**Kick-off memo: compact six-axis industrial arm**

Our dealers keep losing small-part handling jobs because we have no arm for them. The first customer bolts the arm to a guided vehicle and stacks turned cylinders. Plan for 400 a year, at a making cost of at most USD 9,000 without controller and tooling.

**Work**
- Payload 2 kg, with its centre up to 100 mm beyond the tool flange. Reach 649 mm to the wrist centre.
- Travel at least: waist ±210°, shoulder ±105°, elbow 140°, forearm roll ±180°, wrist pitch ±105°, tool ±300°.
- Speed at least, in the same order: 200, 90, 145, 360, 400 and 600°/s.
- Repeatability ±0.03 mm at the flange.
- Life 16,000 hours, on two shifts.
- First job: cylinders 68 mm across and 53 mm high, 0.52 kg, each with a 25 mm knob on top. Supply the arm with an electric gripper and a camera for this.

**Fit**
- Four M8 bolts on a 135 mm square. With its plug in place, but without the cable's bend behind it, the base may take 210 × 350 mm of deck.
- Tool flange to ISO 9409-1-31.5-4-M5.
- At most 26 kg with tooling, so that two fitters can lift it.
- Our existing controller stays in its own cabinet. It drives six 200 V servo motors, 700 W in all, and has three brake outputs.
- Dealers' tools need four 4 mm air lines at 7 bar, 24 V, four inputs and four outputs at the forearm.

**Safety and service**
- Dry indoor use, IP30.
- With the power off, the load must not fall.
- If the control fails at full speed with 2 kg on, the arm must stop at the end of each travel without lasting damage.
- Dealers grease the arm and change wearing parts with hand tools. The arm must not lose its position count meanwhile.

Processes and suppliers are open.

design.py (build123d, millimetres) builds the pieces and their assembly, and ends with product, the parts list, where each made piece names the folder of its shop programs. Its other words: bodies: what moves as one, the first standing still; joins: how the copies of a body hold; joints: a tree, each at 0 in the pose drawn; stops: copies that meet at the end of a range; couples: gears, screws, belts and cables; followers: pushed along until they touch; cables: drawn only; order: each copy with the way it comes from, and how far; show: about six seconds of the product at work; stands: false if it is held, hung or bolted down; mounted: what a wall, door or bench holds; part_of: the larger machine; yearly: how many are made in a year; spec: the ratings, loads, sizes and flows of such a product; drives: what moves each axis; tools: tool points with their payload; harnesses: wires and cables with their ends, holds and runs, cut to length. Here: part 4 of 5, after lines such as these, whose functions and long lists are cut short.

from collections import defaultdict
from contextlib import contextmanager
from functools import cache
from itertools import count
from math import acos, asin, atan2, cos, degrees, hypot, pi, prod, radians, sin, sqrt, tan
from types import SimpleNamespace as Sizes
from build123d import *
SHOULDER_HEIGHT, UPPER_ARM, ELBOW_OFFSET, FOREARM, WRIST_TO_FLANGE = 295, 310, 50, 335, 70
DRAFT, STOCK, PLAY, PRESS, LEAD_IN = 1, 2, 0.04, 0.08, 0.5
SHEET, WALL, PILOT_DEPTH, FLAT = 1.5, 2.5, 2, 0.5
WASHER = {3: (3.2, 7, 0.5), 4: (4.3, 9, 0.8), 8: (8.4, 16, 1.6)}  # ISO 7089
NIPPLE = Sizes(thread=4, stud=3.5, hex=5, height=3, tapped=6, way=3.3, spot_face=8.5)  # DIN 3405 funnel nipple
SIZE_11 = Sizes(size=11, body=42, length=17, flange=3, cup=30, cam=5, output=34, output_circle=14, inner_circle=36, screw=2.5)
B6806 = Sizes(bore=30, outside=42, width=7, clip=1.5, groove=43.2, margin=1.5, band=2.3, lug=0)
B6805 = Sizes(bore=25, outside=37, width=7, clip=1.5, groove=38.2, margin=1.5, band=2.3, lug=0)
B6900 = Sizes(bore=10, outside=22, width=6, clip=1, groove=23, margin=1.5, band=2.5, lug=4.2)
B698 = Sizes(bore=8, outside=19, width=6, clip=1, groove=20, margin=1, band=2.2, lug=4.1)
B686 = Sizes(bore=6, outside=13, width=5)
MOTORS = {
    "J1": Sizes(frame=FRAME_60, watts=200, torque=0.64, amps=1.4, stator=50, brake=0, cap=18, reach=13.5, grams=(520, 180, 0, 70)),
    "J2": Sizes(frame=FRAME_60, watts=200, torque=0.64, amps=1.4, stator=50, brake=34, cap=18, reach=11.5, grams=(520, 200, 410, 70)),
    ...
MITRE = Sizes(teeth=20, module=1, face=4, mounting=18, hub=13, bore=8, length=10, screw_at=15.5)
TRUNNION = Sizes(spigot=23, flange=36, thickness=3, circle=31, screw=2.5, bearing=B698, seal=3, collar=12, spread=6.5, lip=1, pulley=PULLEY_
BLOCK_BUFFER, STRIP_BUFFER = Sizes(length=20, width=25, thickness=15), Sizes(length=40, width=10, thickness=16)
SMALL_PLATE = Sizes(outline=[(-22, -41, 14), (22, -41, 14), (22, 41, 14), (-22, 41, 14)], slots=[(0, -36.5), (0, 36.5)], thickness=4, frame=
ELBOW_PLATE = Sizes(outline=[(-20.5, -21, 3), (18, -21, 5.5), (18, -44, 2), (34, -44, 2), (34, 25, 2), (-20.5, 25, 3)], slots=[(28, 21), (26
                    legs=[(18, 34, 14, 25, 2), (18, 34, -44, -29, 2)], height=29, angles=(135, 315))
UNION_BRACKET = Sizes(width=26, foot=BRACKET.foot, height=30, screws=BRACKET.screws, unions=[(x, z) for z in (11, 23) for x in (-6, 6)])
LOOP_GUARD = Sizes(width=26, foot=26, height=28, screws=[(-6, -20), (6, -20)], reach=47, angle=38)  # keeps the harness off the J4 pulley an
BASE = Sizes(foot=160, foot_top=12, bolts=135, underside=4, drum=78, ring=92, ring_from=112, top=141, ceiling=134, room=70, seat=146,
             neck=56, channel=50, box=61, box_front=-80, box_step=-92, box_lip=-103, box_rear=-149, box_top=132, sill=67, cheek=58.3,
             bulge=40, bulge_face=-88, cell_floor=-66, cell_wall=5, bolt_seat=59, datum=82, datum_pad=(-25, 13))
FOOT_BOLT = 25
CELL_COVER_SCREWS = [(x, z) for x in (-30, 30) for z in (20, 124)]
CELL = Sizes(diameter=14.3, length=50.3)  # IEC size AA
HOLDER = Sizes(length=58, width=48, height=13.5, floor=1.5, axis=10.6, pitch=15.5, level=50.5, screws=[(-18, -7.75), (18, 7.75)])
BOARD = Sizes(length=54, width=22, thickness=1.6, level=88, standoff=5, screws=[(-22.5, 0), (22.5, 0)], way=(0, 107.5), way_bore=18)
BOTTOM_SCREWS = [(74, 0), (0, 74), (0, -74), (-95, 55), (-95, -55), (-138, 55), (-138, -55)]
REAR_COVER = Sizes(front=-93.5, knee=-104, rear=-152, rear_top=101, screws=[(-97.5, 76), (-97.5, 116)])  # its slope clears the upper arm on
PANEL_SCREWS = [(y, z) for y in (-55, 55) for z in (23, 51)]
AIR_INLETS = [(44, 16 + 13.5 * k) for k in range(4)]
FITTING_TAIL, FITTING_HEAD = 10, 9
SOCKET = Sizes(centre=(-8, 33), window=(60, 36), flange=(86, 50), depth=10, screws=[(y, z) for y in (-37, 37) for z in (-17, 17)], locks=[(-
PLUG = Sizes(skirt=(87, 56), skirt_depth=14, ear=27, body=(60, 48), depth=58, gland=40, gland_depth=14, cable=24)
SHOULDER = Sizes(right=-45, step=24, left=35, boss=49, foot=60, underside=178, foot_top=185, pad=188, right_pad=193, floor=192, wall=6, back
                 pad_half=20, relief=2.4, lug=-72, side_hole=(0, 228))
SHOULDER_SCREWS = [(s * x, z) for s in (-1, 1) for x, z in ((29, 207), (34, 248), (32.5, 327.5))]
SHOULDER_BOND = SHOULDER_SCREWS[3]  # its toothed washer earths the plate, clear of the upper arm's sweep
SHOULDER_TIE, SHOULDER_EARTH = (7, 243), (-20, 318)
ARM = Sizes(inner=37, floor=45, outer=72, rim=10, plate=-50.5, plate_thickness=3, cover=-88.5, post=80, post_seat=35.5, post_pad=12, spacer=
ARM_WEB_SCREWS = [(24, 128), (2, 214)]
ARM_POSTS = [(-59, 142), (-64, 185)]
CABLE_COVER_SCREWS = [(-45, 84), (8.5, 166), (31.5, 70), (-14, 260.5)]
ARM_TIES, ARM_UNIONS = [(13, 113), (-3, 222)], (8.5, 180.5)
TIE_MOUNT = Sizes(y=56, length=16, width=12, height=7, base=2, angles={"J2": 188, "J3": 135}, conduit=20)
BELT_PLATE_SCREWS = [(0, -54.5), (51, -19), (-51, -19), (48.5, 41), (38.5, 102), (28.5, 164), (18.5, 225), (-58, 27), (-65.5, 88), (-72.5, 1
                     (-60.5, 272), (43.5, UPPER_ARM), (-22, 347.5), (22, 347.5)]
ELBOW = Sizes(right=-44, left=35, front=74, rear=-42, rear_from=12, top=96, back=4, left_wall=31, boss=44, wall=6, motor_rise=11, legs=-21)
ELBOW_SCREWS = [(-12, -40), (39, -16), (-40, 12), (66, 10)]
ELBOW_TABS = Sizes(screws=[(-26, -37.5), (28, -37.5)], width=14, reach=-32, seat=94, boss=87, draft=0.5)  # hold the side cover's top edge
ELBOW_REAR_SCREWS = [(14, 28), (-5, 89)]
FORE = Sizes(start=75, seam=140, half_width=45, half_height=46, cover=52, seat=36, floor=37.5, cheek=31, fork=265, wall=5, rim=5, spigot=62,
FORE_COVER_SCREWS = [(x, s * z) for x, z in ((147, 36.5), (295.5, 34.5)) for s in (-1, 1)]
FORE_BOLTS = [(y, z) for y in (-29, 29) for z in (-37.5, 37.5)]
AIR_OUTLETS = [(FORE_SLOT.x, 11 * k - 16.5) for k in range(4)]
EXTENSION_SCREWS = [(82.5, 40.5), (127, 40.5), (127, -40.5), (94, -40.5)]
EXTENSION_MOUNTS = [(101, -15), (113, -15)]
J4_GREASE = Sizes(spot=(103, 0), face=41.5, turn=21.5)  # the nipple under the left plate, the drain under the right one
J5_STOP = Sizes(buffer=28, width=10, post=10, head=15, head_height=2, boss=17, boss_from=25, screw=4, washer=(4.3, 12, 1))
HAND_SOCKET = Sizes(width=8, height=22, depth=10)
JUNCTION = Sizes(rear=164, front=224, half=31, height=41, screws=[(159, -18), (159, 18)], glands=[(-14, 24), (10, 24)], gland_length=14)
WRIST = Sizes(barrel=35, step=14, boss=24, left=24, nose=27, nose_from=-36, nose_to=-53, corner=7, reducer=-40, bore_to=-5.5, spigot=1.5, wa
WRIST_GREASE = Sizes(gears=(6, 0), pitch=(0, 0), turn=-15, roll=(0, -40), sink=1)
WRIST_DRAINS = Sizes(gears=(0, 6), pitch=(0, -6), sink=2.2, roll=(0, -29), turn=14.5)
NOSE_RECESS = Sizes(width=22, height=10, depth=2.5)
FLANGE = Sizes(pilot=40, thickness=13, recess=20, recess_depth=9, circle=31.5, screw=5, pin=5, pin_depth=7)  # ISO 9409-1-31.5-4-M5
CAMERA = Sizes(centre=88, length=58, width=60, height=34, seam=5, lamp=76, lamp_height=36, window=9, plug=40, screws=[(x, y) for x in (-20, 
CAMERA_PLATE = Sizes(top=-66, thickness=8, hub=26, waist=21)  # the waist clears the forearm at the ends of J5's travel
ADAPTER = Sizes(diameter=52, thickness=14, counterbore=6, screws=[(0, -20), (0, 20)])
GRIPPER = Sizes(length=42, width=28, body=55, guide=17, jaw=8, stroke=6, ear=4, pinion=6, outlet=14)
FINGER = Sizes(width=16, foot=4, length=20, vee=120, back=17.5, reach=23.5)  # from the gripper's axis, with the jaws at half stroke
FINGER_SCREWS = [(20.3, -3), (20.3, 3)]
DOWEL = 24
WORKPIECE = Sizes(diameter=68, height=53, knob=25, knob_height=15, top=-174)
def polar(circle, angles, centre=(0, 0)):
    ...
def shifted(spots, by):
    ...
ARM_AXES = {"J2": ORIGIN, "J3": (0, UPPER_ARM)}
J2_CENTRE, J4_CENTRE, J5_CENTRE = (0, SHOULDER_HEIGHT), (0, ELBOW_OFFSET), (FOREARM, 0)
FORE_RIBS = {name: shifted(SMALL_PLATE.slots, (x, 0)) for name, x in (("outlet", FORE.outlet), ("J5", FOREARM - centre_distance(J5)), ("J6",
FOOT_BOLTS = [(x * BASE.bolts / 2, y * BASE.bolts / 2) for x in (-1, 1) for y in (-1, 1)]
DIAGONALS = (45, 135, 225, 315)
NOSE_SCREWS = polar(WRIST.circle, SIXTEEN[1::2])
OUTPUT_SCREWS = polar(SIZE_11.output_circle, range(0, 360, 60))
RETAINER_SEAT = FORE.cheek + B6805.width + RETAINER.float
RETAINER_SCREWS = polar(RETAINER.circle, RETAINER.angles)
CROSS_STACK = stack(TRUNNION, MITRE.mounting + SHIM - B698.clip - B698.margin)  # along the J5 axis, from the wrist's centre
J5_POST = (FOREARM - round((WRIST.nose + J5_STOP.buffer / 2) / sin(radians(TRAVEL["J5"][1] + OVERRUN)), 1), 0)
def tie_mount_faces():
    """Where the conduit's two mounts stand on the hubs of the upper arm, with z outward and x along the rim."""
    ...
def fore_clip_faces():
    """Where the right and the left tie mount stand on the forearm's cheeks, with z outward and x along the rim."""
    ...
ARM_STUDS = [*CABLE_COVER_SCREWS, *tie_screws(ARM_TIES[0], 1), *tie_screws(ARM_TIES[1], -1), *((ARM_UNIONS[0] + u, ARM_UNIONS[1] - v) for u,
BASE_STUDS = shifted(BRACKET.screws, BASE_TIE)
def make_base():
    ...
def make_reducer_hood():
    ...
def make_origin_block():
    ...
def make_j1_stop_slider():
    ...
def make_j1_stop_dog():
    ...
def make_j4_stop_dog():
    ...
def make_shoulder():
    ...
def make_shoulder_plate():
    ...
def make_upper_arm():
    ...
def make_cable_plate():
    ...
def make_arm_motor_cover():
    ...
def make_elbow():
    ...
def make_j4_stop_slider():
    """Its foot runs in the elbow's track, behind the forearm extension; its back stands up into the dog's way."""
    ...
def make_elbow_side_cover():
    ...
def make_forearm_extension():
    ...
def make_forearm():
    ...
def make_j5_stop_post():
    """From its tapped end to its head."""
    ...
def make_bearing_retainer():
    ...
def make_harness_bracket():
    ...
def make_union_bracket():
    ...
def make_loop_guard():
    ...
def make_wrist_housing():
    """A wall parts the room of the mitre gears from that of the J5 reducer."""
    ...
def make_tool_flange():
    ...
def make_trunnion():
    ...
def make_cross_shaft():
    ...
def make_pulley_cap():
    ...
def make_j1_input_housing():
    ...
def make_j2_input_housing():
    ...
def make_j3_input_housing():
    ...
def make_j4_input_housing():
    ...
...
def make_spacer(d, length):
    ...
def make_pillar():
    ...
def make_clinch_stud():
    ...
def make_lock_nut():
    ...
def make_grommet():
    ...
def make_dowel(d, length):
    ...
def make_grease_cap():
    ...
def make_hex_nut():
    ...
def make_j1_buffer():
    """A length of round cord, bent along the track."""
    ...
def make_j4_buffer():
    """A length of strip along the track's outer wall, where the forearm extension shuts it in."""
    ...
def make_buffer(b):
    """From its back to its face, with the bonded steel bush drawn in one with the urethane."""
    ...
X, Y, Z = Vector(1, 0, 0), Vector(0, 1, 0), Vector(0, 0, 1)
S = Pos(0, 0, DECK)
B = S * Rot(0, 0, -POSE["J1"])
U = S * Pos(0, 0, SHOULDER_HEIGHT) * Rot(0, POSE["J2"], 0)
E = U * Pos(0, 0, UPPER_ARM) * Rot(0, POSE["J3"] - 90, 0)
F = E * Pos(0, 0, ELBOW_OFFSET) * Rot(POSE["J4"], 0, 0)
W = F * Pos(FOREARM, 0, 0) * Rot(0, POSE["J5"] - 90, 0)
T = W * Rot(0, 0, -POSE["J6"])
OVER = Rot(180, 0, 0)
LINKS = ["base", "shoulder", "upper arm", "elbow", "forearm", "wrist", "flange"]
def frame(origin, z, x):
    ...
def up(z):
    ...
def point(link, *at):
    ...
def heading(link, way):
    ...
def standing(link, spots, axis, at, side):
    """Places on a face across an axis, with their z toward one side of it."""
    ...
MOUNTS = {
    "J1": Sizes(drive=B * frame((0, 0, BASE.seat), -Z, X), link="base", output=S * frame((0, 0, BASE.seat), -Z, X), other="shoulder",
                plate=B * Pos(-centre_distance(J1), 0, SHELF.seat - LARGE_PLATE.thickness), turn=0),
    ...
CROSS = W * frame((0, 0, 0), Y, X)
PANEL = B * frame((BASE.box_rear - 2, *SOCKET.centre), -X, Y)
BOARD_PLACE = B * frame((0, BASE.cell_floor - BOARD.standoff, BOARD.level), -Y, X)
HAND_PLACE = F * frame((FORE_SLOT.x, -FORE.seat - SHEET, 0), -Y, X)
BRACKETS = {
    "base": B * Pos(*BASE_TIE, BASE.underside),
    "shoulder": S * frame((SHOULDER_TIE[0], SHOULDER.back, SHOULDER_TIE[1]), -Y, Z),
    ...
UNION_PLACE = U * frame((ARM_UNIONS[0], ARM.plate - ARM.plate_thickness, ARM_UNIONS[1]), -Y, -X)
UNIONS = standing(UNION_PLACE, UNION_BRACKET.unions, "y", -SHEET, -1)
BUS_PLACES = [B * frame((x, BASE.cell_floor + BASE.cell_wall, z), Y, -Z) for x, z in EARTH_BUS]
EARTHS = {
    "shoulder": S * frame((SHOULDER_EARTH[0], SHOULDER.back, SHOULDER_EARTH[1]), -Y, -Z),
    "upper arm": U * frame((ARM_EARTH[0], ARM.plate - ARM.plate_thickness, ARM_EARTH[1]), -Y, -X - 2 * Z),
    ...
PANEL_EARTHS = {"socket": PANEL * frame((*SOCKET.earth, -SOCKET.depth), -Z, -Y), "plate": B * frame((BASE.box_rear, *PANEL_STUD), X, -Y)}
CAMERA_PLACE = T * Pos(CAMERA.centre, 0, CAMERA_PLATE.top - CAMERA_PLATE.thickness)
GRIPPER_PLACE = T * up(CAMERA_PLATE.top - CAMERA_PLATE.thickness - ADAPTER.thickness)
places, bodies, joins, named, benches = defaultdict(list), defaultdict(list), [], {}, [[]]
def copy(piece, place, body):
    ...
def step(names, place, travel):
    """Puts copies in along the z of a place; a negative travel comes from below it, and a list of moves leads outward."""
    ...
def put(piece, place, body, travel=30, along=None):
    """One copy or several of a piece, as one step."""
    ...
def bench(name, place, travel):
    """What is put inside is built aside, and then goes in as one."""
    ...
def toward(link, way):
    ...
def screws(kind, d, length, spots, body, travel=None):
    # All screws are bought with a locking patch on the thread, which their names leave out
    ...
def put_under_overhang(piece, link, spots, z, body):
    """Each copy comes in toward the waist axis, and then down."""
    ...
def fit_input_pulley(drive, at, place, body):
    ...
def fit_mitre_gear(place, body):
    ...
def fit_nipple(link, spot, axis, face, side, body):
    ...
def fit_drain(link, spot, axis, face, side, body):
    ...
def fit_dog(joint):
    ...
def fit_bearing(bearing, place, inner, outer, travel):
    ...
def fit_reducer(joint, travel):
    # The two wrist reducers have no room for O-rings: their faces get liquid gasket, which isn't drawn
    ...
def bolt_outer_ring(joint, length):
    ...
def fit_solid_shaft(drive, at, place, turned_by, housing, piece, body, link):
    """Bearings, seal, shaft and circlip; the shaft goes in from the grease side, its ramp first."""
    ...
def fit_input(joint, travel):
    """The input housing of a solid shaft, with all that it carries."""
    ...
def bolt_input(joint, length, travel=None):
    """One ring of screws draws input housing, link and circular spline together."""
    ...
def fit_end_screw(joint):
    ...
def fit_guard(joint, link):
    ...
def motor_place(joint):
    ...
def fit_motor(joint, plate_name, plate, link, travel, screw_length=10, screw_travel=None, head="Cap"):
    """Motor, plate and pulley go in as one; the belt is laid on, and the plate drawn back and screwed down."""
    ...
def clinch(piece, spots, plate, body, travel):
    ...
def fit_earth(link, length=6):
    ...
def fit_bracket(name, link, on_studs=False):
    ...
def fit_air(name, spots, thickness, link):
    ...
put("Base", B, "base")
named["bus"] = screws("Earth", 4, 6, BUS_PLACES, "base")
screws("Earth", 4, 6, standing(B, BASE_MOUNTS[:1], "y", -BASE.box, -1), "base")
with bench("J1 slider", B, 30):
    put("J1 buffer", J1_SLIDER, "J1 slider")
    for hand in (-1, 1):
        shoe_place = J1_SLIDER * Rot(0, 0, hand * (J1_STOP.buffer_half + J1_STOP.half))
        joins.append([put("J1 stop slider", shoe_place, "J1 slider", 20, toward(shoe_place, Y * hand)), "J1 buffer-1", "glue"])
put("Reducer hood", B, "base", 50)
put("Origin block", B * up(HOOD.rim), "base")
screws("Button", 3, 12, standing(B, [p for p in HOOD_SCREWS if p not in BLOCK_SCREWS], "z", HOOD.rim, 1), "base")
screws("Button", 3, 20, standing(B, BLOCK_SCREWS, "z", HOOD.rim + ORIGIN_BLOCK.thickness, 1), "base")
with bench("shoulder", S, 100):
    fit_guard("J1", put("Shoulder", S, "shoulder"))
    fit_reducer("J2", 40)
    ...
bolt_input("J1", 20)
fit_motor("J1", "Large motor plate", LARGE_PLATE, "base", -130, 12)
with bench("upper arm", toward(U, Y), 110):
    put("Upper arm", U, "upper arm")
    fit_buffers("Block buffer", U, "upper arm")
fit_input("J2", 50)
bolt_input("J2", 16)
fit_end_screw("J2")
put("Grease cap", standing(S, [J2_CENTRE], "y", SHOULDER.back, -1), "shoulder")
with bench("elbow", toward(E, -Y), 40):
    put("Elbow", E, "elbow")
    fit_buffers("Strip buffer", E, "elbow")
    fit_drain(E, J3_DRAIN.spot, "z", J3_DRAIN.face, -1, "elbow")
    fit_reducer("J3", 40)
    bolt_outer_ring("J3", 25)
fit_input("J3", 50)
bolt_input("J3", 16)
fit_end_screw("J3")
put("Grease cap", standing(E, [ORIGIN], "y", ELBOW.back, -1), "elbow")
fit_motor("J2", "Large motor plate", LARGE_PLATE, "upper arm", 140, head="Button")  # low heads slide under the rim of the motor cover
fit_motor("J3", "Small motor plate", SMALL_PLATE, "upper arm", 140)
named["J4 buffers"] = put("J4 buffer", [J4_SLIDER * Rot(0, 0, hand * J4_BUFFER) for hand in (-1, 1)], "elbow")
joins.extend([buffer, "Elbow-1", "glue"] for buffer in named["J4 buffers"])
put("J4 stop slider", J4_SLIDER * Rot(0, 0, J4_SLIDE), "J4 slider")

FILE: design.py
with bench("forearm", toward(F, X), 60):
    put("Forearm", F, "forearm")
    (post_place,) = standing(F, [J5_POST], "y", FORE.half_width, -1)
    with bench("J5 stop", post_place, [Z * 22, Y * 70]):
        joins.append([put("J5 stop post", post_place, "forearm"), "Forearm-1", "press"])
        put("J5 buffer", post_place * up(FORE.half_width - J5_STOP.boss_from), "forearm", -35)
    put("Large washer M4", post_place * OVER, "forearm")
    screws("Button", J5_STOP.screw, 10, [post_place * OVER * up(J5_STOP.washer[2])], "forearm")
    with bench("wrist", toward(F, X), 90):
        put("Wrist housing", W, "wrist")
        for nipple_spot, nipple_face, nipple_side in ((WRIST_GREASE.gears, WRIST.barrel, 1), (WRIST_GREASE.pitch, WRIST.barrel, -1), (WRIST_GREASE.roll, WRIST.nose, -1)):
            fit_nipple(W, nipple_spot, "x", nipple_side * (nipple_face - WRIST_GREASE.sink), nipple_side, "wrist")
        for drain_spot in (WRIST_DRAINS.gears, WRIST_DRAINS.pitch):
            fit_drain(W, drain_spot, "z", WRIST.barrel - WRIST_DRAINS.sink, 1, "wrist")
        fit_drain(W, WRIST_DRAINS.roll, "x", WRIST.nose - NOSE_RECESS.depth, 1, "wrist")
        with bench("J6 drive", W, -60):
            fit_input("J6", -60)
            fit_reducer("J6", -30)
            bolt_input("J6", 8)
            fit_end_screw("J6")
        screws("Cap", 3, 10, standing(W, NOSE_SCREWS, "z", WRIST.nose_to - SIZE_11.flange, -1), "wrist")
        # The pin is pressed in with the loose flange's back on a ring anvil, which spares the wrist's bearings and reducers.
        with bench("tool flange", T, -20):
            put("Tool flange", T * up(-WRIST_TO_FLANGE), "flange")
            joins.append([put(f"Dowel {FLANGE.pin}x{DOWEL}", T * Pos(FLANGE.circle / 2, 0, FLANGE.pin_depth - 1 - WRIST_TO_FLANGE) * OVER, "flange"), "Tool flange-1", "press"])
        screws("Cap", 3, 8, standing(T, OUTPUT_SCREWS, "z", FLANGE.recess_depth - WRIST_TO_FLANGE, -1), "flange")
        fit_reducer("J5", 30)
        bolt_outer_ring("J5", 20)
    fit_input("J5", 40)
    bolt_input("J5", 16)
    with bench("trunnion", CROSS, 60):
        half_tooth = 180 / MITRE.teeth
        fit_solid_shaft(TRUNNION, CROSS_STACK, CROSS, half_tooth, put("Trunnion", CROSS, "wrist"), "Cross shaft", "J6 cross shaft", "wrist")
        named["cross gear"] = fit_mitre_gear(CROSS * Rot(0, 0, half_tooth), "J6 cross shaft")
        named["J6", "pulley"] = fit_input_pulley(TRUNNION, CROSS_STACK, CROSS * Rot(0, 0, half_tooth), "J6 cross shaft")
    screws("Cap", TRUNNION.screw, 8, standing(CROSS, polar(TRUNNION.circle, DIAGONALS), "z", WRIST.left + TRUNNION.thickness, 1), "wrist")
    joins.append([fit_bearing(B6805, CROSS * up(FORE.cheek), "wrist", "forearm", 30)[0], "Trunnion-1", "press"])  # its outer ring floats in the left cheek
    put("Bearing retainer", F * Pos(FOREARM, RETAINER_SEAT, 0), "forearm", 30, CROSS)
    screws("Button", 3, 8, standing(F, shifted(RETAINER_SCREWS, J5_CENTRE), "y", RETAINER_SEAT + SHEET, 1), "forearm")
    fit_motor("J5", "Small motor plate", SMALL_PLATE, "forearm", 100)
    fit_motor("J6", "Small motor plate", SMALL_PLATE, "forearm", 80)
    with bench("extension", toward(F, -X), 30):
        fit_guard("J4", put("Forearm extension", F, "forearm"))
        fit_bracket("forearm", "forearm")
        fit_nipple(F, J4_GREASE.spot, "y", J4_GREASE.face, 1, "forearm")
        fit_drain(F, J4_GREASE.spot, "y", -J4_GREASE.face, -1, "forearm")
    screws("Cap", 4, 30, standing(F, FORE_BOLTS, "x", FORE.seam - FORE.grip, -1), "forearm")
    fit_reducer("J4", 75)
    bolt_outer_ring("J4", 25)
    fit_dog("J4")
bolt_input("J4", 16, [Z * 46, -X * 90])
fit_motor("J4", "Elbow motor plate", ELBOW_PLATE, "elbow", [-Z, -X * 60], 35, 90)
GUARD_PLACE = E * frame((0, ELBOW.back, 0), -Y, X) * Rot(0, 0, LOOP_GUARD.angle - 90) * Pos(0, LOOP_GUARD.reach, 0)
put("Loop guard", GUARD_PLACE, "elbow", [Z, -Y * 22, Z * 45])
screws("Button", 3, 6, standing(GUARD_PLACE, LOOP_GUARD.screws, "z", SHEET, 1), "elbow")
fit_bracket("elbow", "elbow")

# what the two inner harnesses end on
for open_link in ("shoulder", "elbow", "forearm"):
    fit_earth(open_link)
joins.append([put("Grommet", standing(B, [BOARD.way], "y", BASE.cell_floor, -1)[0], "base"), "Base-1", "snap"])
put(f"Spacer M3x{BOARD.standoff}", standing(BOARD_PLACE, BOARD.screws, "z", -BOARD.standoff, 1), "base")
put("Battery board", BOARD_PLACE, "base")
screws("Button", 3, 5, standing(BOARD_PLACE, BOARD.screws, "z", BOARD.thickness, 1), "base")
HOLDER_PLACE = B * frame((0, BASE.cell_floor, HOLDER.level), -Y, X)
put("Cell holder", HOLDER_PLACE, "base")
screws("Button", 3, 6, standing(HOLDER_PLACE, HOLDER.screws, "z", HOLDER.floor, 1), "base")
joins.extend([cell, "Cell holder-1", "snap"] for cell in
             put("Lithium cell", standing(HOLDER_PLACE, [(k * HOLDER.pitch, HOLDER.axis) for k in (-1, 0, 1)], "x", -CELL.length / 2, 1), "base", 30, HOLDER_PLACE))
with bench("connector plate", PANEL, 40):
    clinch("Clinch nut", standing(PANEL, SOCKET.screws, "z", -2, -1), put("Connector plate", B, "base"), "base", 10)
    (named["earth", "plate"],) = clinch("Clinch stud", [PANEL_EARTHS["plate"] * up(-2)], "Connector plate-1", "base", -12)
    put("Earth nut", PANEL_EARTHS["plate"], "base", 10)
    put("Machine socket", PANEL, "base")
    (named["earth", "socket"],) = screws("Earth", 4, 6, [PANEL_EARTHS["socket"]], "base")
    screws("Cap", 3, 8, standing(PANEL, SOCKET.screws, "z", 4, 1), "base")
    fit_air("air in", standing(B, AIR_INLETS, "x", BASE.box_rear - 2, -1), 2, "base")
screws("Button", 3, 8, standing(B, PANEL_SCREWS, "x", BASE.box_rear - 2, -1), "base")
with bench("air outlet", toward(F, Y), 40):
    put("Air outlet plate", F * Pos(0, FORE.seat, 0), "forearm")
    fit_air("air out", standing(F, AIR_OUTLETS, "y", FORE.seat + SHEET, 1), SHEET, "forearm")
put("Hand outlet plate", F * Pos(0, -FORE.seat - SHEET, 0), "forearm", 30, toward(F, -Y))
for hand in (-1, 1):
    screws("Button", 3, 6, standing(F, FORE_RIBS["outlet"], "y", hand * (FORE.seat + SHEET), hand), "forearm")
joins.append([put("Hand socket", HAND_PLACE, "forearm"), "Hand outlet plate-1", "snap"])

# Both harnesses are now tied and earthed in the open shoulder and elbow. Their tails hang out along J2 and J3, and these plates are slipped over them.
RIGHT, LEFT = toward(S, -Y), toward(S, Y)
put("Shoulder plate", S, "shoulder", 30, RIGHT)
screws("Button", 3, 6, standing(S, [p for p in SHOULDER_SCREWS if p != SHOULDER_BOND], "y", SHOULDER.right - SHEET, -1), "shoulder")
screws("Earth", 3, 8, standing(S, [SHOULDER_BOND], "y", SHOULDER.right - SHEET, -1), "shoulder")
put("Elbow side cover", E, "elbow", 50, RIGHT)
screws("Button", 3, 8, standing(E, ELBOW_SCREWS, "y", ELBOW.right - WALL, -1), "elbow")
screws("Button", 3, 8, standing(E, ELBOW_TABS.screws, "z", ELBOW_TABS.seat + WALL - PLAY, 1), "elbow")
put(f"Spacer M4x{ARM.post}", standing(U, ARM_POSTS, "y", ARM.post_seat, -1), "upper arm")
put("Arm motor cover", U, "upper arm", 110, RIGHT)
with bench("cable plate", RIGHT, 50):
    *_, named["earth", "cable plate"] = clinch("Clinch stud", standing(U, ARM_STUDS, "y", ARM.plate, -1), put("Cable plate", U, "upper arm"), "upper arm", -12)
    put("Earth nut", EARTHS["cable plate"], "upper arm", 10)
PLATE_FACE = ("y", ARM.plate - ARM.plate_thickness, -1)
screws("Button", 4, 12, standing(U, ARM_WEB_SCREWS, *PLATE_FACE), "upper arm")
screws("Button", 4, 16, standing(U, ARM_POSTS, *PLATE_FACE), "upper arm")
fit_earth("upper arm", 10)
for axis_name, axis_centre in ARM_AXES.items():
    joins.append([put(f"{axis_name} cable bush", standing(U, [axis_centre], *PLATE_FACE)[0], "upper arm"), "Cable plate-1", "snap"])
fit_bracket("arm low", "upper arm", on_studs=True)

fit_bracket("arm high", "upper arm", on_studs=True)
with bench("unions", UNION_PLACE, 40):
    put("Union bracket", UNION_PLACE, "upper arm")
    fit_air("unions", UNIONS, SHEET, "upper arm")
put("Lock nut", standing(UNION_PLACE, UNION_BRACKET.screws, "z", SHEET, 1), "upper arm", 8)
put("Pillar", standing(U, CABLE_COVER_SCREWS, *PLATE_FACE), "upper arm")

# covers
with bench("bottom plate", B, -50):
    clinch("Clinch stud", standing(B, BASE_STUDS, "z", BASE.underside - SHEET, 1), put("Bottom plate", B, "base"), "base", -12)
    fit_bracket("base", "base", on_studs=True)
screws("Button", 3, 6, standing(B, BOTTOM_SCREWS, "z", BASE.underside - SHEET, -1), "base")
put("Battery cover", B, "base", 30, toward(B, -Y))
screws("Button", 3, 6, standing(B, CELL_COVER_SCREWS, "y", BASE.bulge_face - SHEET, -1), "base")
put("J1 motor cover", B, "base", 30, PANEL)
for hand in (-1, 1):
    screws("Button", 3, 8, standing(B, REAR_COVER.screws, "y", hand * BASE.box, hand), "base")
put("Belt plate", U, "upper arm", 30, LEFT)
screws("Button", 3, 6, standing(U, BELT_PLATE_SCREWS, "y", ARM.outer + SHEET, 1), "upper arm")
put("Cable cover", U, "upper arm", 50, RIGHT)
screws("Button", 3, 8, standing(U, CABLE_COVER_SCREWS, "y", ARM.cover + WALL, -1), "upper arm")
put("Elbow rear cover", E, "elbow", 30, toward(E, -X))
screws("Button", 3, 8, standing(E, ELBOW_REAR_SCREWS, "x", ELBOW.rear - 3, -1), "elbow")
for hand, turn in ((1, Location()), (-1, OVER)):
    put("Extension plate", F * Pos(0, hand * (FORE.half_width + SHEET / 2) - SHEET / 2, 0), "forearm", 20, toward(F, Y * hand))
    named["extension", hand] = screws("Button", 3, 6, standing(F, EXTENSION_SCREWS, "y", hand * (FORE.half_width + SHEET), hand), "forearm")
    put("Forearm cover", F * turn, "forearm", 20, toward(F, Y * hand))
    screws("Button", 3, 8, standing(F, FORE_COVER_SCREWS, "y", hand * (FORE.half_width + 3), hand), "forearm")

# on the deck, with the tooling
put_under_overhang("Washer M8", B, FOOT_BOLTS, BASE.foot_top, "base")
DECK_BOLTS = put_under_overhang(f"Cap screw M8x{FOOT_BOLT}", B, FOOT_BOLTS, BASE.foot_top + WASHER[8][2], "base")
put("Machine plug", PANEL, "base")
screws("Cap", 4, 25, standing(PANEL, SOCKET.locks, "z", PLUG.ear, 1), "base")
TIE_MOUNTS = [U * face for face in tie_mount_faces()]
for mount_place in TIE_MOUNTS:
    put("Tie mount", mount_place, "upper arm")
    screws("Button", 4, 10, [mount_place * up(TIE_MOUNT.base)], "upper arm", 20)
LEAD_MOUNT, CONDUIT_MOUNT = (F * face for face in fore_clip_faces())
for mount_name, mount_place in (("lead mount", LEAD_MOUNT), ("conduit mount", CONDUIT_MOUNT)):
    named[mount_name] = put("Tie mount", mount_place, "forearm")
    screws("Button", 4, 8, [mount_place * up(TIE_MOUNT.base)], "forearm", 20)
screws("Button", 3, 5, standing(F, EXTENSION_MOUNTS, "z", FORE.half_height, 1), "forearm")
put("Junction box", F * up(FORE.half_height), "forearm")
screws("Cap", 3, 6, standing(F, JUNCTION.screws, "z", FORE.half_height + SHEET, 1), "forearm")
with bench("camera", T, -40):
    put("Camera bracket", CAMERA_PLACE * Pos(-CAMERA.centre, 0, 0), "flange")
    step([copy(part, CAMERA_PLACE, "flange") for part in ("Camera", "Camera lamp", "Lamp window")], T, -30)
    screws("Cap", 3, 10, standing(CAMERA_PLACE, CAMERA.screws, "z", CAMERA_PLATE.thickness - 3.5, 1), "flange")
put("Camera plug", standing(CAMERA_PLACE, CAMERA.sockets, "y", CAMERA.width / 2, 1), "flange")
put("Gripper adapter", GRIPPER_PLACE, "flange", -30)
screws("Cap", 5, 20, standing(GRIPPER_PLACE, polar(FLANGE.circle, DIAGONALS), "z", ADAPTER.counterbore, -1), "flange")
JAWS = {"front jaw": GRIPPER_PLACE, "rear jaw": GRIPPER_PLACE * Rot(0, 0, 180)}
step([copy("Gripper", GRIPPER_PLACE, "flange"), copy("Gripper pinion", GRIPPER_PLACE, "gripper pinion")] + [copy(jaw.capitalize(), place, jaw) for jaw, place in JAWS.items()], T, -30)
screws("Cap", 4, 10, standing(GRIPPER_PLACE, ADAPTER.screws, "z", -GRIPPER.ear, -1), "flange")
for jaw_name, jaw_place in JAWS.items():
    finger_place = jaw_place * up(-GRIPPER.body - GRIPPER.guide - GRIPPER.jaw)
    put("Finger", finger_place, jaw_name, -20)
    screws("Cap", 2.5, 8, standing(finger_place, FINGER_SCREWS, "z", -FINGER.foot, -1), jaw_name)
put("Workpiece", T * up(WORKPIECE.top), "workpiece", -30)

# ================================================================ wiring
# The controller stands in a cabinet of its own, with the breaker, the current limits and the two-channel stop circuit. Through the machine cable it feeds:
#   200 V three-phase from six servo amplifiers (0.8 to 1.4 A, three times that at peak): U, V, W and earth to each motor, AWG24;
#   protective earth: 1.5 mm2 from the socket's own terminal to the base, and from there AWG20 to each link as far as the forearm;
#   24 V from three brake outputs (0.3 A each): the brakes of J2, J3 and J5, AWG26;
#   5 V (0.1 A each) and a serial pair from six encoder inputs: one screened cable to each encoder, its screen on a pin of its own at both ends;
#   24 V (1 A), four inputs and four outputs from the hand interface: the socket on the forearm, and from there the gripper.
# The lithium cells give 3.6 V (0.2 mA) to the encoders, through a diode each and a fuse on the battery board, by a pair of wires to each:
# that circuit stays closed with the machine cable off. The camera has its own 24 V and Ethernet from the vehicle.
PHASES = {"U": "red", "V": "white", "W": "black", "PE": "green-yellow"}
ENCODER_CORES = {"5V": "red", "0V": "black", "RQ+": "blue", "RQ-": "white", "SCREEN": "grey"}
BACKUP_PAIR = {"BAT": "violet", "0V": "black"}
HAND_NETS = ["HAND 24V", "HAND 0V", *(f"HAND {kind}{k}" for kind in ("IN", "OUT") for k in (1, 2, 3, 4))]


def end(on, by, link, at, out, row=None, exit=None, **more):
    ways = {word: heading(link, way) for word, way in (("out", out), ("row", row), ("exit", exit)) if way is not None}
    return {"on": on, "by": by, "at": point(link, *at), **ways, **more}


def lug(on, d, place):
    return end(on, f"ring M{d}", place, (0, 0, 0), X, Z)


def hold(link, at, along, **by):
    return {**by, "at": point(link, *at), "along": heading(link, along)}


def led(link, *spots):
    return [point(link, *spot) for spot in spots]


def sleeved(*via):
    return {"via": list(via), "cover": "sleeve"}


# Two harnesses meet under the cable cover, at four plug pairs and four hose unions: "Arm" comes up from the base, "Forearm" down from the wrist motors.
# Each is threaded through its hollow shaft, plug by plug, and tied and earthed while the links are open. The plates are slipped over its free tail,
# which is then tied to the cable plate and plugged. To change the J1 belt the ends in the base come off, and a service cell feeds the encoders, which alone keep their count for only 30 minutes;
# for the J4 belt only the forearm's tail is drawn back into the elbow.
INSERTS, TAILS_AFTER = -SOCKET.depth, "Pillar-1"
PAIRS = {"encoder pair": ("DF11 2x8", -14), "hand pair": ("DF11 2x9", -25), "roll pair": ("Micro-Fit 2x5", -37), "pitch pair": ("Micro-Fit 2x3", -50)}
PAIR_ROW, TRUNK_LEVEL = (-73, 182), ARM.plate - 20
lower = {
    "power": end("Machine socket-1", "Micro-Fit 2x12", PANEL, (8, 11, INSERTS), -Z, X),
    "brakes": end("Machine socket-1", "Micro-Fit 2x3", PANEL, (0, -11, INSERTS), -Z, X),
    "encoders": end("Machine socket-1", "JST PHD 2x15", PANEL, (13, 0, INSERTS), -Z, X),
    "signals": end("Machine socket-1", "JST PHD 2x6", PANEL, (20, -11, INSERTS), -Z, X),
    "backup": {"board": "Battery board-1", "ref": "J2"},
}
upper = {"hand": end("Hand socket-1", "JST PHD 2x6", HAND_PLACE, (0, 0, -HAND_SOCKET.depth), -Z, Y)}
for name, (plug, x) in PAIRS.items():
    for half_ends, other, way in ((lower, "Forearm", -Z), (upper, "Arm", Z)):
        half_ends[name] = {"by": plug, "at": point(U, x, *PAIR_ROW), "out": heading(U, way), "row": heading(U, Y), "body": "upper arm", "mates": f"{other}.{name}", "after": TAILS_AFTER}
arm_harness = {"name": "Arm", "after": "@connector plate", "ends": lower, "wires": [], "cables": []}
forearm_harness = {"name": "Forearm", "after": "@connector plate", "ends": upper, "wires": [], "cables": []}
pair_pins = {name: count(1) for name in PAIRS}


def wire(net, start, finish, pair, *kind):
    """A wire from the base; one that ends beyond the upper arm takes the next pin of a plug pair."""
    if finish.partition(".")[0] in upper:
        between = f"{pair}.{next(pair_pins[pair])}"
        forearm_harness["wires"].append([net, between, finish, *kind])
        finish = between
    arm_harness["wires"].append([net, start, finish, *kind])


def encoder_cable(joint, start, start_pins, finish, finish_pins):
    return {"kind": "2x2x0.08 screened robot cable", "d": 2.8, "from": start, "to": finish,
            "cores": [[f"{joint} {net}" if net.startswith("RQ") else net, str(a), str(b), colour, 0.1] for (net, colour), a, b in zip(ENCODER_CORES.items(), start_pins, finish_pins)]}


for k, net in enumerate(HAND_NETS, 1):
    wire(net, f"signals.{k}", f"hand.{k}", "hand pair", *(("AWG24 yellow PTFE flex", 1) if k < 3 else ("AWG28 grey PTFE flex", 0.1)))
wire("PE", "signals.11", "hand.11", "hand pair", "AWG24 green-yellow PTFE flex")
for k, (link, place) in enumerate(EARTHS.items(), len(PANEL_EARTHS)):
    lower[f"bus {link}"] = lug(named["bus"][k], 4, BUS_PLACES[k])
    (upper if link in LINKS[3:] else lower)[f"earth {link}"] = lug(named["earth", link], 3, place)
    wire("PE", f"bus {link}.1", f"earth {link}.1", "roll pair", "AWG20 green-yellow PTFE flex")
brake_pins = count(1)
PLUG_EXITS = {"J1": -Z, "J2": -Z, "J3": -Z, "J4": -Z, "J5": Z, "J6": -Z}
for k, (joint, motor) in enumerate(MOTORS.items()):
    half_ends, power_pair = upper if MOUNTS[joint].link in LINKS[3:] else lower, "pitch pair" if motor.brake else "roll pair"
    for name, plug, mouth in zip(("power", "encoder"), ("Micro-Fit 2x3", "JST GH 7"), motor_sockets(joint)):
        half_ends[f"{joint} {name}"] = end(f"{joint} encoder-1", plug, motor_place(joint), mouth, Y, X, PLUG_EXITS[joint], keyed="branch length and label")
    for pin, (net, colour) in enumerate(PHASES.items(), 1):
        wire("PE" if net == "PE" else f"{joint} {net}", f"power.{4 * k + pin}", f"{joint} power.{pin}", power_pair, f"AWG24 {colour} PTFE flex", motor.amps * (net != "PE"))
    for pin, pole in ((5, "+"), (6, "-")) * bool(motor.brake):
        wire(f"{joint} BRAKE{pole}", f"brakes.{next(brake_pins)}", f"{joint} power.{pin}", power_pair, "AWG26 orange PTFE flex", 0.3)
    for pin, (net, colour) in enumerate(BACKUP_PAIR.items(), 1):
        wire(net, f"backup.{2 * k + pin}", f"{joint} encoder.{len(ENCODER_CORES) + pin}", "hand pair", f"AWG28 {colour} PTFE flex", 0.01)
    at_socket, at_motor = ("encoders", count(len(ENCODER_CORES) * k + 1)), (f"{joint} encoder", count(1))
    if half_ends is upper:
        at_pair = ("encoder pair", [next(pair_pins["encoder pair"]) for _ in ENCODER_CORES])
        forearm_harness["cables"].append(encoder_cable(joint, *at_pair, *at_motor))
    arm_harness["cables"].append(encoder_cable(joint, *at_socket, *(at_pair if half_ends is upper else at_motor)))
for k, (inlet, outlet, union) in enumerate(zip(AIR_INLETS, AIR_OUTLETS, UNIONS)):
    lower[f"air in {k + 1}"] = end(named["air in"][k], "fitting", B, (BASE.box_rear - 2 + FITTING_TAIL, *inlet), X)
    lower[f"union {k + 1}"] = end(named["unions"][k], "fitting", union, (0, 0, -FITTING_TAIL), -Z, after=TAILS_AFTER)
    upper[f"union {k + 1}"] = end(named["unions"][k], "fitting", union, (0, 0, FITTING_HEAD), Z, after=TAILS_AFTER)
    upper[f"air out {k + 1}"] = end(named["air out"][k], "fitting", F, (outlet[0], FORE.seat + SHEET - FITTING_TAIL, outlet[1]), -Y, after="@air outlet")
    arm_harness["cables"].append({"kind": "PU hose 4", "d": 4, "from": f"air in {k + 1}", "to": f"union {k + 1}"})
    forearm_harness["cables"].append({"kind": "PU hose 4", "d": 4, "from": f"union {k + 1}", "to": f"air out {k + 1}"})
for name in ("J2 power", "J2 encoder", "J3 power", "J3 encoder", "earth upper arm", "earth cable plate"):
    lower[name]["after"] = TAILS_AFTER

# The trunks run along the axes of J1 to J4, tied on both sides of each
# Across each joint the fine-stranded wires lie loose in a greased sleeve, with a spare turn in the base and another in the elbow.
arm_harness |= {
    "holds": {
        "rear": hold(B, (-99, 34, 26), X),
        "base": hold(BRACKETS["base"], (0, 8, 17), X, tie=named["base"], after="@bottom plate"),
        "wall": hold(B, (11, BASE.cell_floor + BASE.cell_wall + 2.5, 34), -Z, by="tape", on="Base-1"),
        "floor": hold(B, (-48, -22, BASE.underside + 2.5), Y - X, by="tape", on="Bottom plate-1", after="@bottom plate"),
        "shoulder": hold(S, (-1, -11, SHOULDER_TIE[1]), Z, tie=named["shoulder"]),
        "arm low": hold(U, (ARM_TIES[0][0] - 7.8, TRUNK_LEVEL, ARM_TIES[0][1]), Z, tie=named["arm low"], after=TAILS_AFTER),
    },
    "runs": [
        *([name, length, "rear"] for name, length in (("power", 55), ("brakes", 65), ("encoders", 53), ("signals", 55))),
        *([f"air in {k}", length, "rear"] for k, length in enumerate((47, 45, 49, 57), 1)),
        ["rear", 32, "J1 power"],
        ["rear", 50, "J1 encoder"],
        ["rear", 49, "base"],
        ["backup", 120, *led(B, (0, -84, 100), (0, -76, 107), (0, -60, 107), (4, -50, 90)), "wall"],
        *(["wall", 42, f"bus {link}"] for link in EARTHS),
        ["wall", 84, "floor"],
        ["floor", 95, *led(B, (-72, 15, 10), (-72, 35, 14)), "base"],
        sleeved("base", 484, *led(B, (6, 56, 34), (42, 42, 31), (57, 9, 25), (40, -36, 17), (7, -48, 20), (-23, -38, 43), (-23, -13, 75), (-7, -2, 98), (0, 0, 125), (0, 0, 195)), "shoulder"),
        ["shoulder", 75, "earth shoulder"],
        sleeved("shoulder", 211, *led(S, (-3, -18, 281), (-6, -45, 298)), *led(U, (-10, -71, 24), (-6, -76, 65)), "arm low"),
        sleeved("arm low", 38, "J2 power"),
        ["arm low", 57, *led(U, (-3, -77, 132), (-20, -75, 136)), "J2 encoder"],
        sleeved("arm low", 90, "J3 power"),
        ["arm low", 76, "J3 encoder"],
        ["arm low", 42, "earth upper arm"],
        ["arm low", 100, *led(U, (-8, -66, 138), (-35, -60, 144), (-53, -56, 130)), "earth cable plate"],
        *(sleeved("arm low", length, name) for name, length in zip(PAIRS, (74, 79, 81, 91))),
        *(["arm low", 62, f"union {k}"] for k in (1, 2, 3, 4)),
    ],
}
forearm_harness |= {
    "holds": {
        "arm high": hold(U, (ARM_TIES[1][0] + 7, TRUNK_LEVEL, ARM_TIES[1][1]), Z, tie=named["arm high"], after=TAILS_AFTER),
        "elbow": hold(BRACKETS["elbow"], (0, 7, 19), X, tie=named["elbow"]),
        "forearm": hold(F, (128, 0, 0), X, tie=named["forearm"]),
    },
    "runs": [
        *(sleeved(name, length, "arm high") for name, length in zip(PAIRS, (43, 50, 60, 70))),
        *([f"union {k}", length, "arm high"] for k, length in enumerate((35, 32, 35, 32), 1)),
        sleeved("arm high", 176, *led(U, (0, -75, 275), (0, -68, 300), (0, -50, 308)), *led(E, (-6, -34, -5), (-18, -24, -5), (-28, -17, 7)), "elbow"),
        sleeved("elbow", 400, *led(E, (-11, -15, 43), (14, -17, 41), (31, -20, 23), (36, -23, -1), (24, -24, -22), (2, -24, -33), (-21, -20, -26), (-33, -10, -6), (-30, -4, 20),
                                   (-13, -2, 40), (10, -1, 50), (45, 0, 51), (108, 0, 50)), "forearm"),
        ["elbow", 100, *led(E, (-22, -12, 48), (-32, -13, 68), (-47, -24, 72), (-42, -36, 69)), "J4 power"],
        ["elbow", 110, *led(E, (-22, -11, 46), (-34, -10, 64), (-52, -20, 62), (-46, -36, 56)), "J4 encoder"],
        ["elbow", 70, *led(E, (-17, -9, 39), (-6, -6, 28), (-3, -4, 8)), "earth elbow"],
        ["forearm", 60, *led(F, (146, 7, 0), (155, 2, 0)), "hand"],
        *(["forearm", length, f"air out {k}"] for k, length in enumerate((54, 48, 48, 54), 1)),
        ["forearm", 70, *led(F, (139, 6, -9), (131, 20, -17), (123, 38, -21)), "earth forearm"],
        ["forearm", 80, "J5 power"],
        ["forearm", 110, *led(F, (170, -3, 20), (194, 8, 25)), "J5 encoder"],
        ["forearm", 120, *led(F, (175, -10, -24), (215, -24, -24)), "J6 power"],
        ["forearm", 140, *led(F, (175, -10, -22), (228, -26, -23)), "J6 encoder"],
    ],
}
earth_leads = {
    "name": "Earth", "after": "@connector plate",
    "ends": {"socket": lug(named["earth", "socket"], 4, PANEL_EARTHS["socket"]), "plate": lug(named["earth", "plate"], 3, PANEL_EARTHS["plate"]),
             **{f"bus {name}": lug(named["bus"][k], 4, BUS_PLACES[k]) for k, name in enumerate(PANEL_EARTHS)}},
    "holds": {"side": hold(B, (-85, 2.6 - BASE.channel, 42), X, by="tape", on="Base-1")},
    "runs": [["socket", 110, "side"], ["plate", 115, "side"],
             ["side", 78, *led(B, (-60, -43, 42), (-38, -47, 46)), "bus socket"], ["side", 90, *led(B, (-60, -43, 38), (-30, -47, 40)), "bus plate"]],
    "wires": [["PE", f"{name}.1", f"bus {name}.1", "1.5 mm2 green-yellow flex"] for name in PANEL_EARTHS],
}
cell_leads = {
    "name": "Cells", "after": "Lithium cell-1",
    "ends": {"holder": end("Cell holder-1", "lead", HOLDER_PLACE, (-24, HOLDER.width / 2, 11), Y, X), "board": {"board": "Battery board-1", "ref": "J1"}},
    "runs": [["holder", 40, *led(B, (-24, -79, 86.5), (-18, -85, 88)), "board"]],
    "wires": [*([f"CELL{k}", f"holder.{k}", f"board.{k}", "AWG26 red", 0.01] for k in (1, 2, 3)), ["0V", "holder.4", "board.4", "AWG26 black", 0.01]],
}

GLANDS = [(JUNCTION.front + JUNCTION.gland_length, y, FORE.half_height + z) for y, z in JUNCTION.glands]
EARTH_X, EARTH_Z = EXTENSION_SCREWS[1]
CORE_COLOURS = ["brown", "blue", "white", "green", "yellow", "grey", "pink", "red", "black", "violet"]


def cores(nets, amps):
    return [[net, str(k + 1), str(k + 1), colour, amps if k < 2 else 0.1] for k, (net, colour) in enumerate(zip(nets, CORE_COLOURS))]


hand_lead = {
    "name": "Hand",
    "ends": {"socket": end("Hand socket-1", "Micro-Fit 2x6", HAND_PLACE, (0, 0, 5), Z, Y), "box": end("Junction box-1", "mould", F, GLANDS[0], X),
             "earth": end(named["extension", -1][1], "ring M3", F, (EARTH_X, -FORE.half_width - SHEET, EARTH_Z), -3 * Z - X, -Y)},
    "runs": [["socket", 320, *led(F, (165, -68, -4), (192, -70, -19), (236, -68, -16), (283, -68, 6), (305, -62, 36), (290, -32, 64)), "box"],
             ["earth", 170, *led(F, (100, -50, -10), (102, -52, -29), (120, -56, -38), (140, -66, -26)), "socket"]],
    "wires": [["PE", "earth.1", "socket.11", "AWG22 green-yellow"]],
    "cables": [{"kind": "10x0.14 robot cable", "d": 4.8, "from": "socket", "to": "box", "cores": cores(HAND_NETS, 1)}],
}
gripper_lead = {
    "name": "Gripper",
    "ends": {"box": end("Junction box-1", "mould", F, GLANDS[1], X), "gripper": end("Gripper-1", "mould", GRIPPER_PLACE, (GRIPPER.length / 2 + 4, 0, -GRIPPER.outlet), X - Z)},
    "holds": {"edge": hold(LEAD_MOUNT, (0, 0, TIE_MOUNT.height + 2.2), X, tie=named["lead mount"])},  # keeps the lead out of the fork
    "runs": [["box", 78, *led(F, (254, -2, 68), (255, -26, 60)), "edge"],
             ["edge", 575, *led(F, (300, -48, 45), (320, -60, 20), (350, -64, 2), (384, -40, 4), (392, 25, 8), (378, 95, -8)), *led(T, (36, 110, -120), (44, 95, -172), (38, 35, -150)), "gripper"]],
    "cables": [{"kind": "6x0.14 robot cable", "d": 4.2, "from": "box", "to": "gripper", "cores": cores(HAND_NETS[:4] + HAND_NETS[6:8], 0.5)}],
}
machine_cable = {
    "name": "Machine cable",
    "ends": {"plug": end("Machine socket-1", "heavy-duty", PANEL, (0, 0, PLUG.depth + PLUG.gland_depth), Z, drawn="Machine plug-1"),
             "controller": {"by": "open", "at": point(B, -55, -255, PLUG.cable / 2), "out": heading(B, Y - 3 * X)}},
    "runs": [["plug", 455, *led(B, (-275, -28, 28), (-296, -90, 18), (-255, -165, 12), (-170, -215, 12)), "controller"]],
    "cables": [{"kind": "hybrid machine cable", "d": PLUG.cable, "from": "plug", "to": "controller", "amps": 1.4}],
}
harnesses = [arm_harness, forearm_harness, earth_leads, cell_leads, hand_lead, gripper_lead, machine_cable]

# The vehicle builder's conduit with the camera's two cables is as long as this job's moves need, not the axes' whole travel.
# It is tied to two mounts on the upper arm and one on the forearm, so that the camera's plugs carry only their slack tails; here it is only drawn
ON_MOUNT = (0, 0, TIE_MOUNT.height + TIE_MOUNT.conduit / 2)
CONDUIT_START, CONDUIT_MOUTH = Vector(-320, 58, 65), Vector(345, 66, 12)


def passing(body, link, at, way):
    return [body, point(link, *at), heading(link, way)]


cables = [{"d": TIE_MOUNT.conduit, "finish": "black plastic", "through": [
    passing("base", S, CONDUIT_START, Z), passing("shoulder", S, (-245, 56, 238), X + Z), passing("upper arm", TIE_MOUNTS[0], ON_MOUNT, X),
    passing("upper arm", U, (-98, TIE_MOUNT.y, 210), 7 * Z + X), passing("upper arm", TIE_MOUNTS[1], ON_MOUNT, X),
    passing("elbow", F, (60, 68, 70), (10, 0, 4)), passing("forearm", F, (200, 50, 92), (10, -1.5, -1)), passing("forearm", CONDUIT_MOUNT, ON_MOUNT, (5, 1, -1)),
    passing("forearm", F, (320, 60, 44), (3, 1.5, -3)), passing("forearm", F, CONDUIT_MOUTH, 2 * X - 3 * Z)]}]
for hand, colour, (socket_x, socket_z) in zip((-1, 1), ("#1f8f98 rubber", "#4a4a4c rubber"), CAMERA.sockets):
    cables.append({"d": 6, "finish": colour, "through": [
        passing("forearm", F, CONDUIT_MOUTH + 3.5 * hand * Y, 2 * X - 3 * Z), passing("wrist", W, (8 - 8 * hand, 82 + 5 * hand, -55), Y - 3 * Z),
        passing("flange", CAMERA_PLACE, (socket_x - 40 - 8 * hand, 102 + 8 * hand, socket_z + 3), X),
        passing("flange", CAMERA_PLACE, (socket_x, CAMERA.width / 2 + CAMERA.plug, socket_z), -Y)]})
    cables.append({"d": 6, "finish": colour, "through": [
        passing("base", S, CONDUIT_START + 3.5 * hand * X, -Z), passing("base", S, (-285 + 7 * hand, 115, 4), X + Y), passing("base", S, (-215, 165 - 8 * hand, 35), Z + Y),
        passing("base", S, (-275, 195 - 8 * hand, 58), -X), passing("base", S, (-305, 200 - 8 * hand, 3), -Z)]})


def copies(piece, shape):
    return [place * shape for place in places[piece]]


if __name__ == "__main__":
    assembly = Compound(children=[
        *copies("Base", make_base()),  # Base
        *copies("Earth screw M4x6", make_earth_screw(4, 6)),  # Earth screw M4x6
        *copies("Block buffer", make_buffer(BLOCK_BUFFER)),  # Block buffer
        *copies("Strip buffer", make_buffer(STRIP_BUFFER)),  # Strip buffer
        *copies("J1 stop slider", make_j1_stop_slider()),  # J1 stop slider
        *copies("J1 buffer", make_j1_buffer()),  # J1 buffer
        *copies("J1 circular spline", make_circular_spline("J1")),  # J1 circular spline
        *copies("J1 flexspline", make_flexspline("J1")),  # J1 flexspline
        *copies("J1 wave generator", make_wave_generator("J1")),  # J1 wave generator
        *copies("O-ring 65x1", make_o_ring(65, 1)),  # O-ring 65x1
        *copies("J1 input housing", make_j1_input_housing()),  # J1 input housing
        *copies("Lip seal 32x42", make_lip_seal("J1")),  # Lip seal 32x42
        *copies("Countersunk screw M3x8", make_sunk_screw(3, 8)),  # Countersunk screw M3x8
        *copies("Bearing 6806 inner ring", make_bearing_ring(B6806, outer=False)),  # Bearing 6806 inner ring
        *copies("Bearing 6806 outer ring", make_bearing_ring(B6806, outer=True)),  # Bearing 6806 outer ring
        *copies("Snap ring 42", make_circlip(B6806)),  # Snap ring 42
        *copies("Pulley 66T bore 30", make_pulley_66t_bore_30()),  # Pulley 66T bore 30
        *copies("Set screw M4x6", make_set_screw(4, 6)),  # Set screw M4x6
        *copies("O-ring 88x1", make_o_ring(88, 1)),  # O-ring 88x1
        *copies("J1 stop dog", make_j1_stop_dog()),  # J1 stop dog
        *copies("Cap screw M5x12", make_cap_screw(5, 12)),  # Cap screw M5x12
        *copies("Cap screw M5x30", make_cap_screw(5, 30)),  # Cap screw M5x30
        *copies("Cap screw M5x35", make_cap_screw(5, 35)),  # Cap screw M5x35
        *copies("Hex nut M5", make_hex_nut()),  # Hex nut M5
        *copies("Cap screw M4x20", make_cap_screw(4, 20)),  # Cap screw M4x20
        *copies("Cap screw M4x12", make_cap_screw(4, 12)),  # Cap screw M4x12
        *copies("J1 motor stator", make_stator("J1")),  # J1 motor stator
        *copies("J1 encoder", make_encoder("J1")),  # J1 encoder
        *copies("J1 motor rotor", make_rotor("J1")),  # J1 motor rotor
        *copies("Large motor plate", make_large_motor_plate()),  # Large motor plate
        *copies("Cap screw M4x10", make_cap_screw(4, 10)),  # Cap screw M4x10

        *copies("Key 4x4x8", make_key(11)),  # Key 4x4x8
        *copies("Pulley 24T bore 11", make_pulley_24t_bore_11()),  # Pulley 24T bore 11
        *copies("Pulley cap", make_pulley_cap()),  # Pulley cap
        *copies("J1 belt", make_belt("J1")),  # J1 belt
        *copies("Reducer hood", make_reducer_hood()),  # Reducer hood
        *copies("Origin block", make_origin_block()),  # Origin block
        *copies("Button screw M3x12", make_button_screw(3, 12)),  # Button screw M3x12
        *copies("Button screw M3x20", make_button_screw(3, 20)),  # Button screw M3x20
        *copies("Shoulder", make_shoulder()),  # Shoulder
        *copies("J1 guard tube", make_j1_guard_tube()),  # J1 guard tube
        *copies("J2 circular spline", make_circular_spline("J2")),  # J2 circular spline
        *copies("J2 flexspline", make_flexspline("J2")),  # J2 flexspline
        *copies("J2 wave generator", make_wave_generator("J2")),  # J2 wave generator
        *copies("O-ring 52x1", make_o_ring(52, 1)),  # O-ring 52x1
        *copies("O-ring 73x1", make_o_ring(73, 1)),  # O-ring 73x1
        *copies("Cap screw M3x25", make_cap_screw(3, 25)),  # Cap screw M3x25
        *copies("Harness bracket", make_harness_bracket()),  # Harness bracket
        *copies("Button screw M3x6", make_button_screw(3, 6)),  # Button screw M3x6
        *copies("Earth screw M3x6", make_earth_screw(3, 6)),  # Earth screw M3x6
        *copies("Grease nipple", make_grease_nipple()),  # Grease nipple
        *copies("Drain plug", make_button_screw(NIPPLE.thread, NIPPLE.thread)),  # Drain plug
        *copies("Cap screw M5x20", make_cap_screw(5, 20)),  # Cap screw M5x20
        *copies("Upper arm", make_upper_arm()),  # Upper arm
        *copies("J2 input housing", make_j2_input_housing()),  # J2 input housing
        *copies("Bearing 6900 inner ring", make_bearing_ring(B6900, outer=False)),  # Bearing 6900 inner ring
        *copies("Bearing 6900 outer ring", make_bearing_ring(B6900, outer=True)),  # Bearing 6900 outer ring
        *copies("Lip seal 13x22", make_lip_seal("J2")),  # Lip seal 13x22
        *copies("Arm input shaft", make_arm_input_shaft()),  # Arm input shaft
        *copies("Circlip 22", make_circlip(B6900)),  # Circlip 22
        *copies("Shim ring 10x2", make_shim_ring(10, 2)),  # Shim ring 10x2
        *copies("Key 3x3x8", make_key(10)),  # Key 3x3x8
        *copies("Pulley 40T bore 10", make_pulley_40t_bore_10()),  # Pulley 40T bore 10
        *copies("Cap screw M3x16", make_cap_screw(3, 16)),  # Cap screw M3x16
        *copies("Washer M4", make_ring(*WASHER[4])),  # Washer M4
        *copies("Cap screw M4x8", make_cap_screw(4, 8)),  # Cap screw M4x8
        *copies("Grease cap", make_grease_cap()),  # Grease cap
        *copies("Elbow", make_elbow()),  # Elbow
        *copies("J3 circular spline", make_circular_spline("J3")),  # J3 circular spline
        *copies("J3 flexspline", make_flexspline("J3")),  # J3 flexspline
        *copies("J3 wave generator", make_wave_generator("J3")),  # J3 wave generator
        *copies("O-ring 47x1", make_o_ring(47, 1)),  # O-ring 47x1
        *copies("O-ring 63x1", make_o_ring(63, 1)),  # O-ring 63x1
        *copies("J3 input housing", make_j3_input_housing()),  # J3 input housing
        *copies("J2 motor stator", make_stator("J2")),  # J2 motor stator
        *copies("J2 encoder", make_encoder("J2")),  # J2 encoder
        *copies("J2 brake", make_brake("J2")),  # J2 brake
        *copies("J2 motor rotor", make_rotor("J2")),  # J2 motor rotor
        *copies("J2 belt", make_belt("J2")),  # J2 belt
        *copies("J3 motor stator", make_stator("J3")),  # J3 motor stator
        *copies("J3 encoder", make_encoder("J3")),  # J3 encoder
        *copies("J3 brake", make_brake("J3")),  # J3 brake
        *copies("J3 motor rotor", make_rotor("J3")),  # J3 motor rotor
        *copies("Small motor plate", make_small_motor_plate()),  # Small motor plate
        *copies("Key 2x2x6", make_key(8)),  # Key 2x2x6
        *copies("Pulley 24T bore 8", make_pulley_24t_bore_8()),  # Pulley 24T bore 8
        *copies("J3 belt", make_belt("J3")),  # J3 belt
        *copies("J4 stop slider", make_j4_stop_slider()),  # J4 stop slider
        *copies("J4 buffer", make_j4_buffer()),  # J4 buffer
        *copies("Forearm", make_forearm()),  # Forearm
        *copies("J5 stop post", make_j5_stop_post()),  # J5 stop post
        *copies("J5 buffer", make_ring(J5_STOP.post, J5_STOP.buffer, J5_STOP.width)),  # J5 buffer
        *copies("Large washer M4", make_ring(*J5_STOP.washer)),  # Large washer M4
        *copies("Wrist housing", make_wrist_housing()),  # Wrist housing
        *copies("J6 input housing", make_j6_input_housing()),  # J6 input housing
        *copies("Bearing 698 inner ring", make_bearing_ring(B698, outer=False)),  # Bearing 698 inner ring
        *copies("Bearing 698 outer ring", make_bearing_ring(B698, outer=True)),  # Bearing 698 outer ring
        *copies("Lip seal 12x19", make_lip_seal("J5")),  # Lip seal 12x19
        *copies("J6 input shaft", make_j6_input_shaft()),  # J6 input shaft
        *copies("Circlip 19", make_circlip(B698)),  # Circlip 19
        *copies("Shim ring 8x1.5", make_shim_ring(8, 1.5)),  # Shim ring 8x1.5
        *copies("Mitre gear", make_mitre_gear()),  # Mitre gear
        *copies("Set screw M3x3", make_set_screw(3, 3)),  # Set screw M3x3
        *copies("J6 circular spline", make_j6_circular_spline()),  # J6 circular spline
        *copies("J6 flexspline", make_j6_flexspline()),  # J6 flexspline
        *copies("J6 wave generator", make_wave_generator("J6")),  # J6 wave generator
        *copies("Cap screw M2.5x8", make_cap_screw(2.5, 8)),  # Cap screw M2.5x8
        *copies("Washer M3", make_ring(*WASHER[3])),  # Washer M3
        *copies("Cap screw M3x6", make_cap_screw(3, 6)),  # Cap screw M3x6
        *copies("Cap screw M3x10", make_cap_screw(3, 10)),  # Cap screw M3x10
        *copies("Tool flange", make_tool_flange()),  # Tool flange
        *copies("Cap screw M3x8", make_cap_screw(3, 8)),  # Cap screw M3x8
        *copies("J5 circular spline", make_circular_spline("J5")),  # J5 circular spline
        *copies("J5 flexspline", make_flexspline("J5")),  # J5 flexspline
        *copies("Cap screw M3x20", make_cap_screw(3, 20)),  # Cap screw M3x20
        *copies("J5 input housing", make_j5_input_housing()),  # J5 input housing
        *copies("J5 input shaft", make_j5_input_shaft()),  # J5 input shaft
        *copies("J5 wave generator", make_wave_generator("J5")),  # J5 wave generator
        *copies("Shim ring 6x1.5", make_shim_ring(6, 1.5)),  # Shim ring 6x1.5
        *copies("Bearing 686 inner ring", make_bearing_ring(B686, outer=False)),  # Bearing 686 inner ring
        *copies("Bearing 686 outer ring", make_bearing_ring(B686, outer=True)),  # Bearing 686 outer ring
        *copies("Shim ring 8x2.5", make_shim_ring(8, 2.5)),  # Shim ring 8x2.5
        *copies("Trunnion", make_trunnion()),  # Trunnion
        *copies("Cross shaft", make_cross_shaft()),  # Cross shaft
        *copies("Bearing 6805 inner ring", make_bearing_ring(B6805, outer=False)),  # Bearing 6805 inner ring
        *copies("Bearing 6805 outer ring", make_bearing_ring(B6805, outer=True)),  # Bearing 6805 outer ring
        *copies("Bearing retainer", make_bearing_retainer()),  # Bearing retainer
        *copies("Button screw M3x8", make_button_screw(3, 8)),  # Button screw M3x8
        *copies("J5 motor stator", make_stator("J5")),  # J5 motor stator
        *copies("J5 encoder", make_encoder("J5")),  # J5 encoder
        *copies("J5 brake", make_brake("J5")),  # J5 brake
        *copies("J5 motor rotor", make_rotor("J5")),  # J5 motor rotor
        *copies("J5 belt", make_belt("J5")),  # J5 belt
        *copies("J6 motor stator", make_stator("J6")),  # J6 motor stator
        *copies("J6 encoder", make_encoder("J6")),  # J6 encoder
        *copies("J6 motor rotor", make_rotor("J6")),  # J6 motor rotor
        *copies("J6 belt", make_belt("J6")),  # J6 belt
        *copies("Forearm extension", make_forearm_extension()),  # Forearm extension
        *copies("J4 guard tube", make_j4_guard_tube()),  # J4 guard tube
        *copies("Lip seal 28x37", make_lip_seal("J4")),  # Lip seal 28x37
        *copies("Cap screw M4x30", make_cap_screw(4, 30)),  # Cap screw M4x30
        *copies("J4 circular spline", make_circular_spline("J4")),  # J4 circular spline
        *copies("J4 flexspline", make_flexspline("J4")),  # J4 flexspline
        *copies("J4 wave generator", make_wave_generator("J4")),  # J4 wave generator
        *copies("J4 input housing", make_j4_input_housing()),  # J4 input housing
        *copies("Snap ring 37", make_circlip(B6805)),  # Snap ring 37
        *copies("Pulley 38T bore 25", make_pulley_38t_bore_25()),  # Pulley 38T bore 25
        *copies("Dowel 5x16", make_dowel(5, 16)),  # Dowel 5x16
        *copies("Dowel 3x12", make_dowel(3, 12)),  # Dowel 3x12
        *copies("J4 stop dog", make_j4_stop_dog()),  # J4 stop dog
        *copies("Cap screw M4x35", make_cap_screw(4, 35)),  # Cap screw M4x35
        *copies("J4 motor stator", make_stator("J4")),  # J4 motor stator
        *copies("J4 encoder", make_encoder("J4")),  # J4 encoder
        *copies("J4 motor rotor", make_rotor("J4")),  # J4 motor rotor
        *copies("Elbow motor plate", make_elbow_motor_plate()),  # Elbow motor plate
        *copies("J4 belt", make_belt("J4")),  # J4 belt
        *copies("Shoulder plate", make_shoulder_plate()),  # Shoulder plate
        *copies("Earth screw M3x8", make_earth_screw(3, 8)),  # Earth screw M3x8
        *copies("Earth screw M3x10", make_earth_screw(3, 10)),  # Earth screw M3x10
        *copies("Elbow side cover", make_elbow_side_cover()),  # Elbow side cover
        *copies("Spacer M4x80", make_spacer(4, 80)),  # Spacer M4x80
        *copies("Arm motor cover", make_arm_motor_cover()),  # Arm motor cover
        *copies("Cable plate", make_cable_plate()),  # Cable plate
        *copies("Clinch stud", make_clinch_stud()),  # Clinch stud
        *copies("Button screw M4x10", make_button_screw(4, 10)),  # Button screw M4x10
        *copies("Button screw M4x12", make_button_screw(4, 12)),  # Button screw M4x12
        *copies("Button screw M4x16", make_button_screw(4, 16)),  # Button screw M4x16
        *copies("J2 cable bush", make_j2_cable_bush()),  # J2 cable bush
        *copies("J3 cable bush", make_j3_cable_bush()),  # J3 cable bush
        *copies("Lock nut", make_lock_nut()),  # Lock nut
        *copies("Union bracket", make_union_bracket()),  # Union bracket
        *copies("Loop guard", make_loop_guard()),  # Loop guard
        *copies("Pillar", make_pillar()),  # Pillar
        *copies("Grommet", make_grommet()),  # Grommet
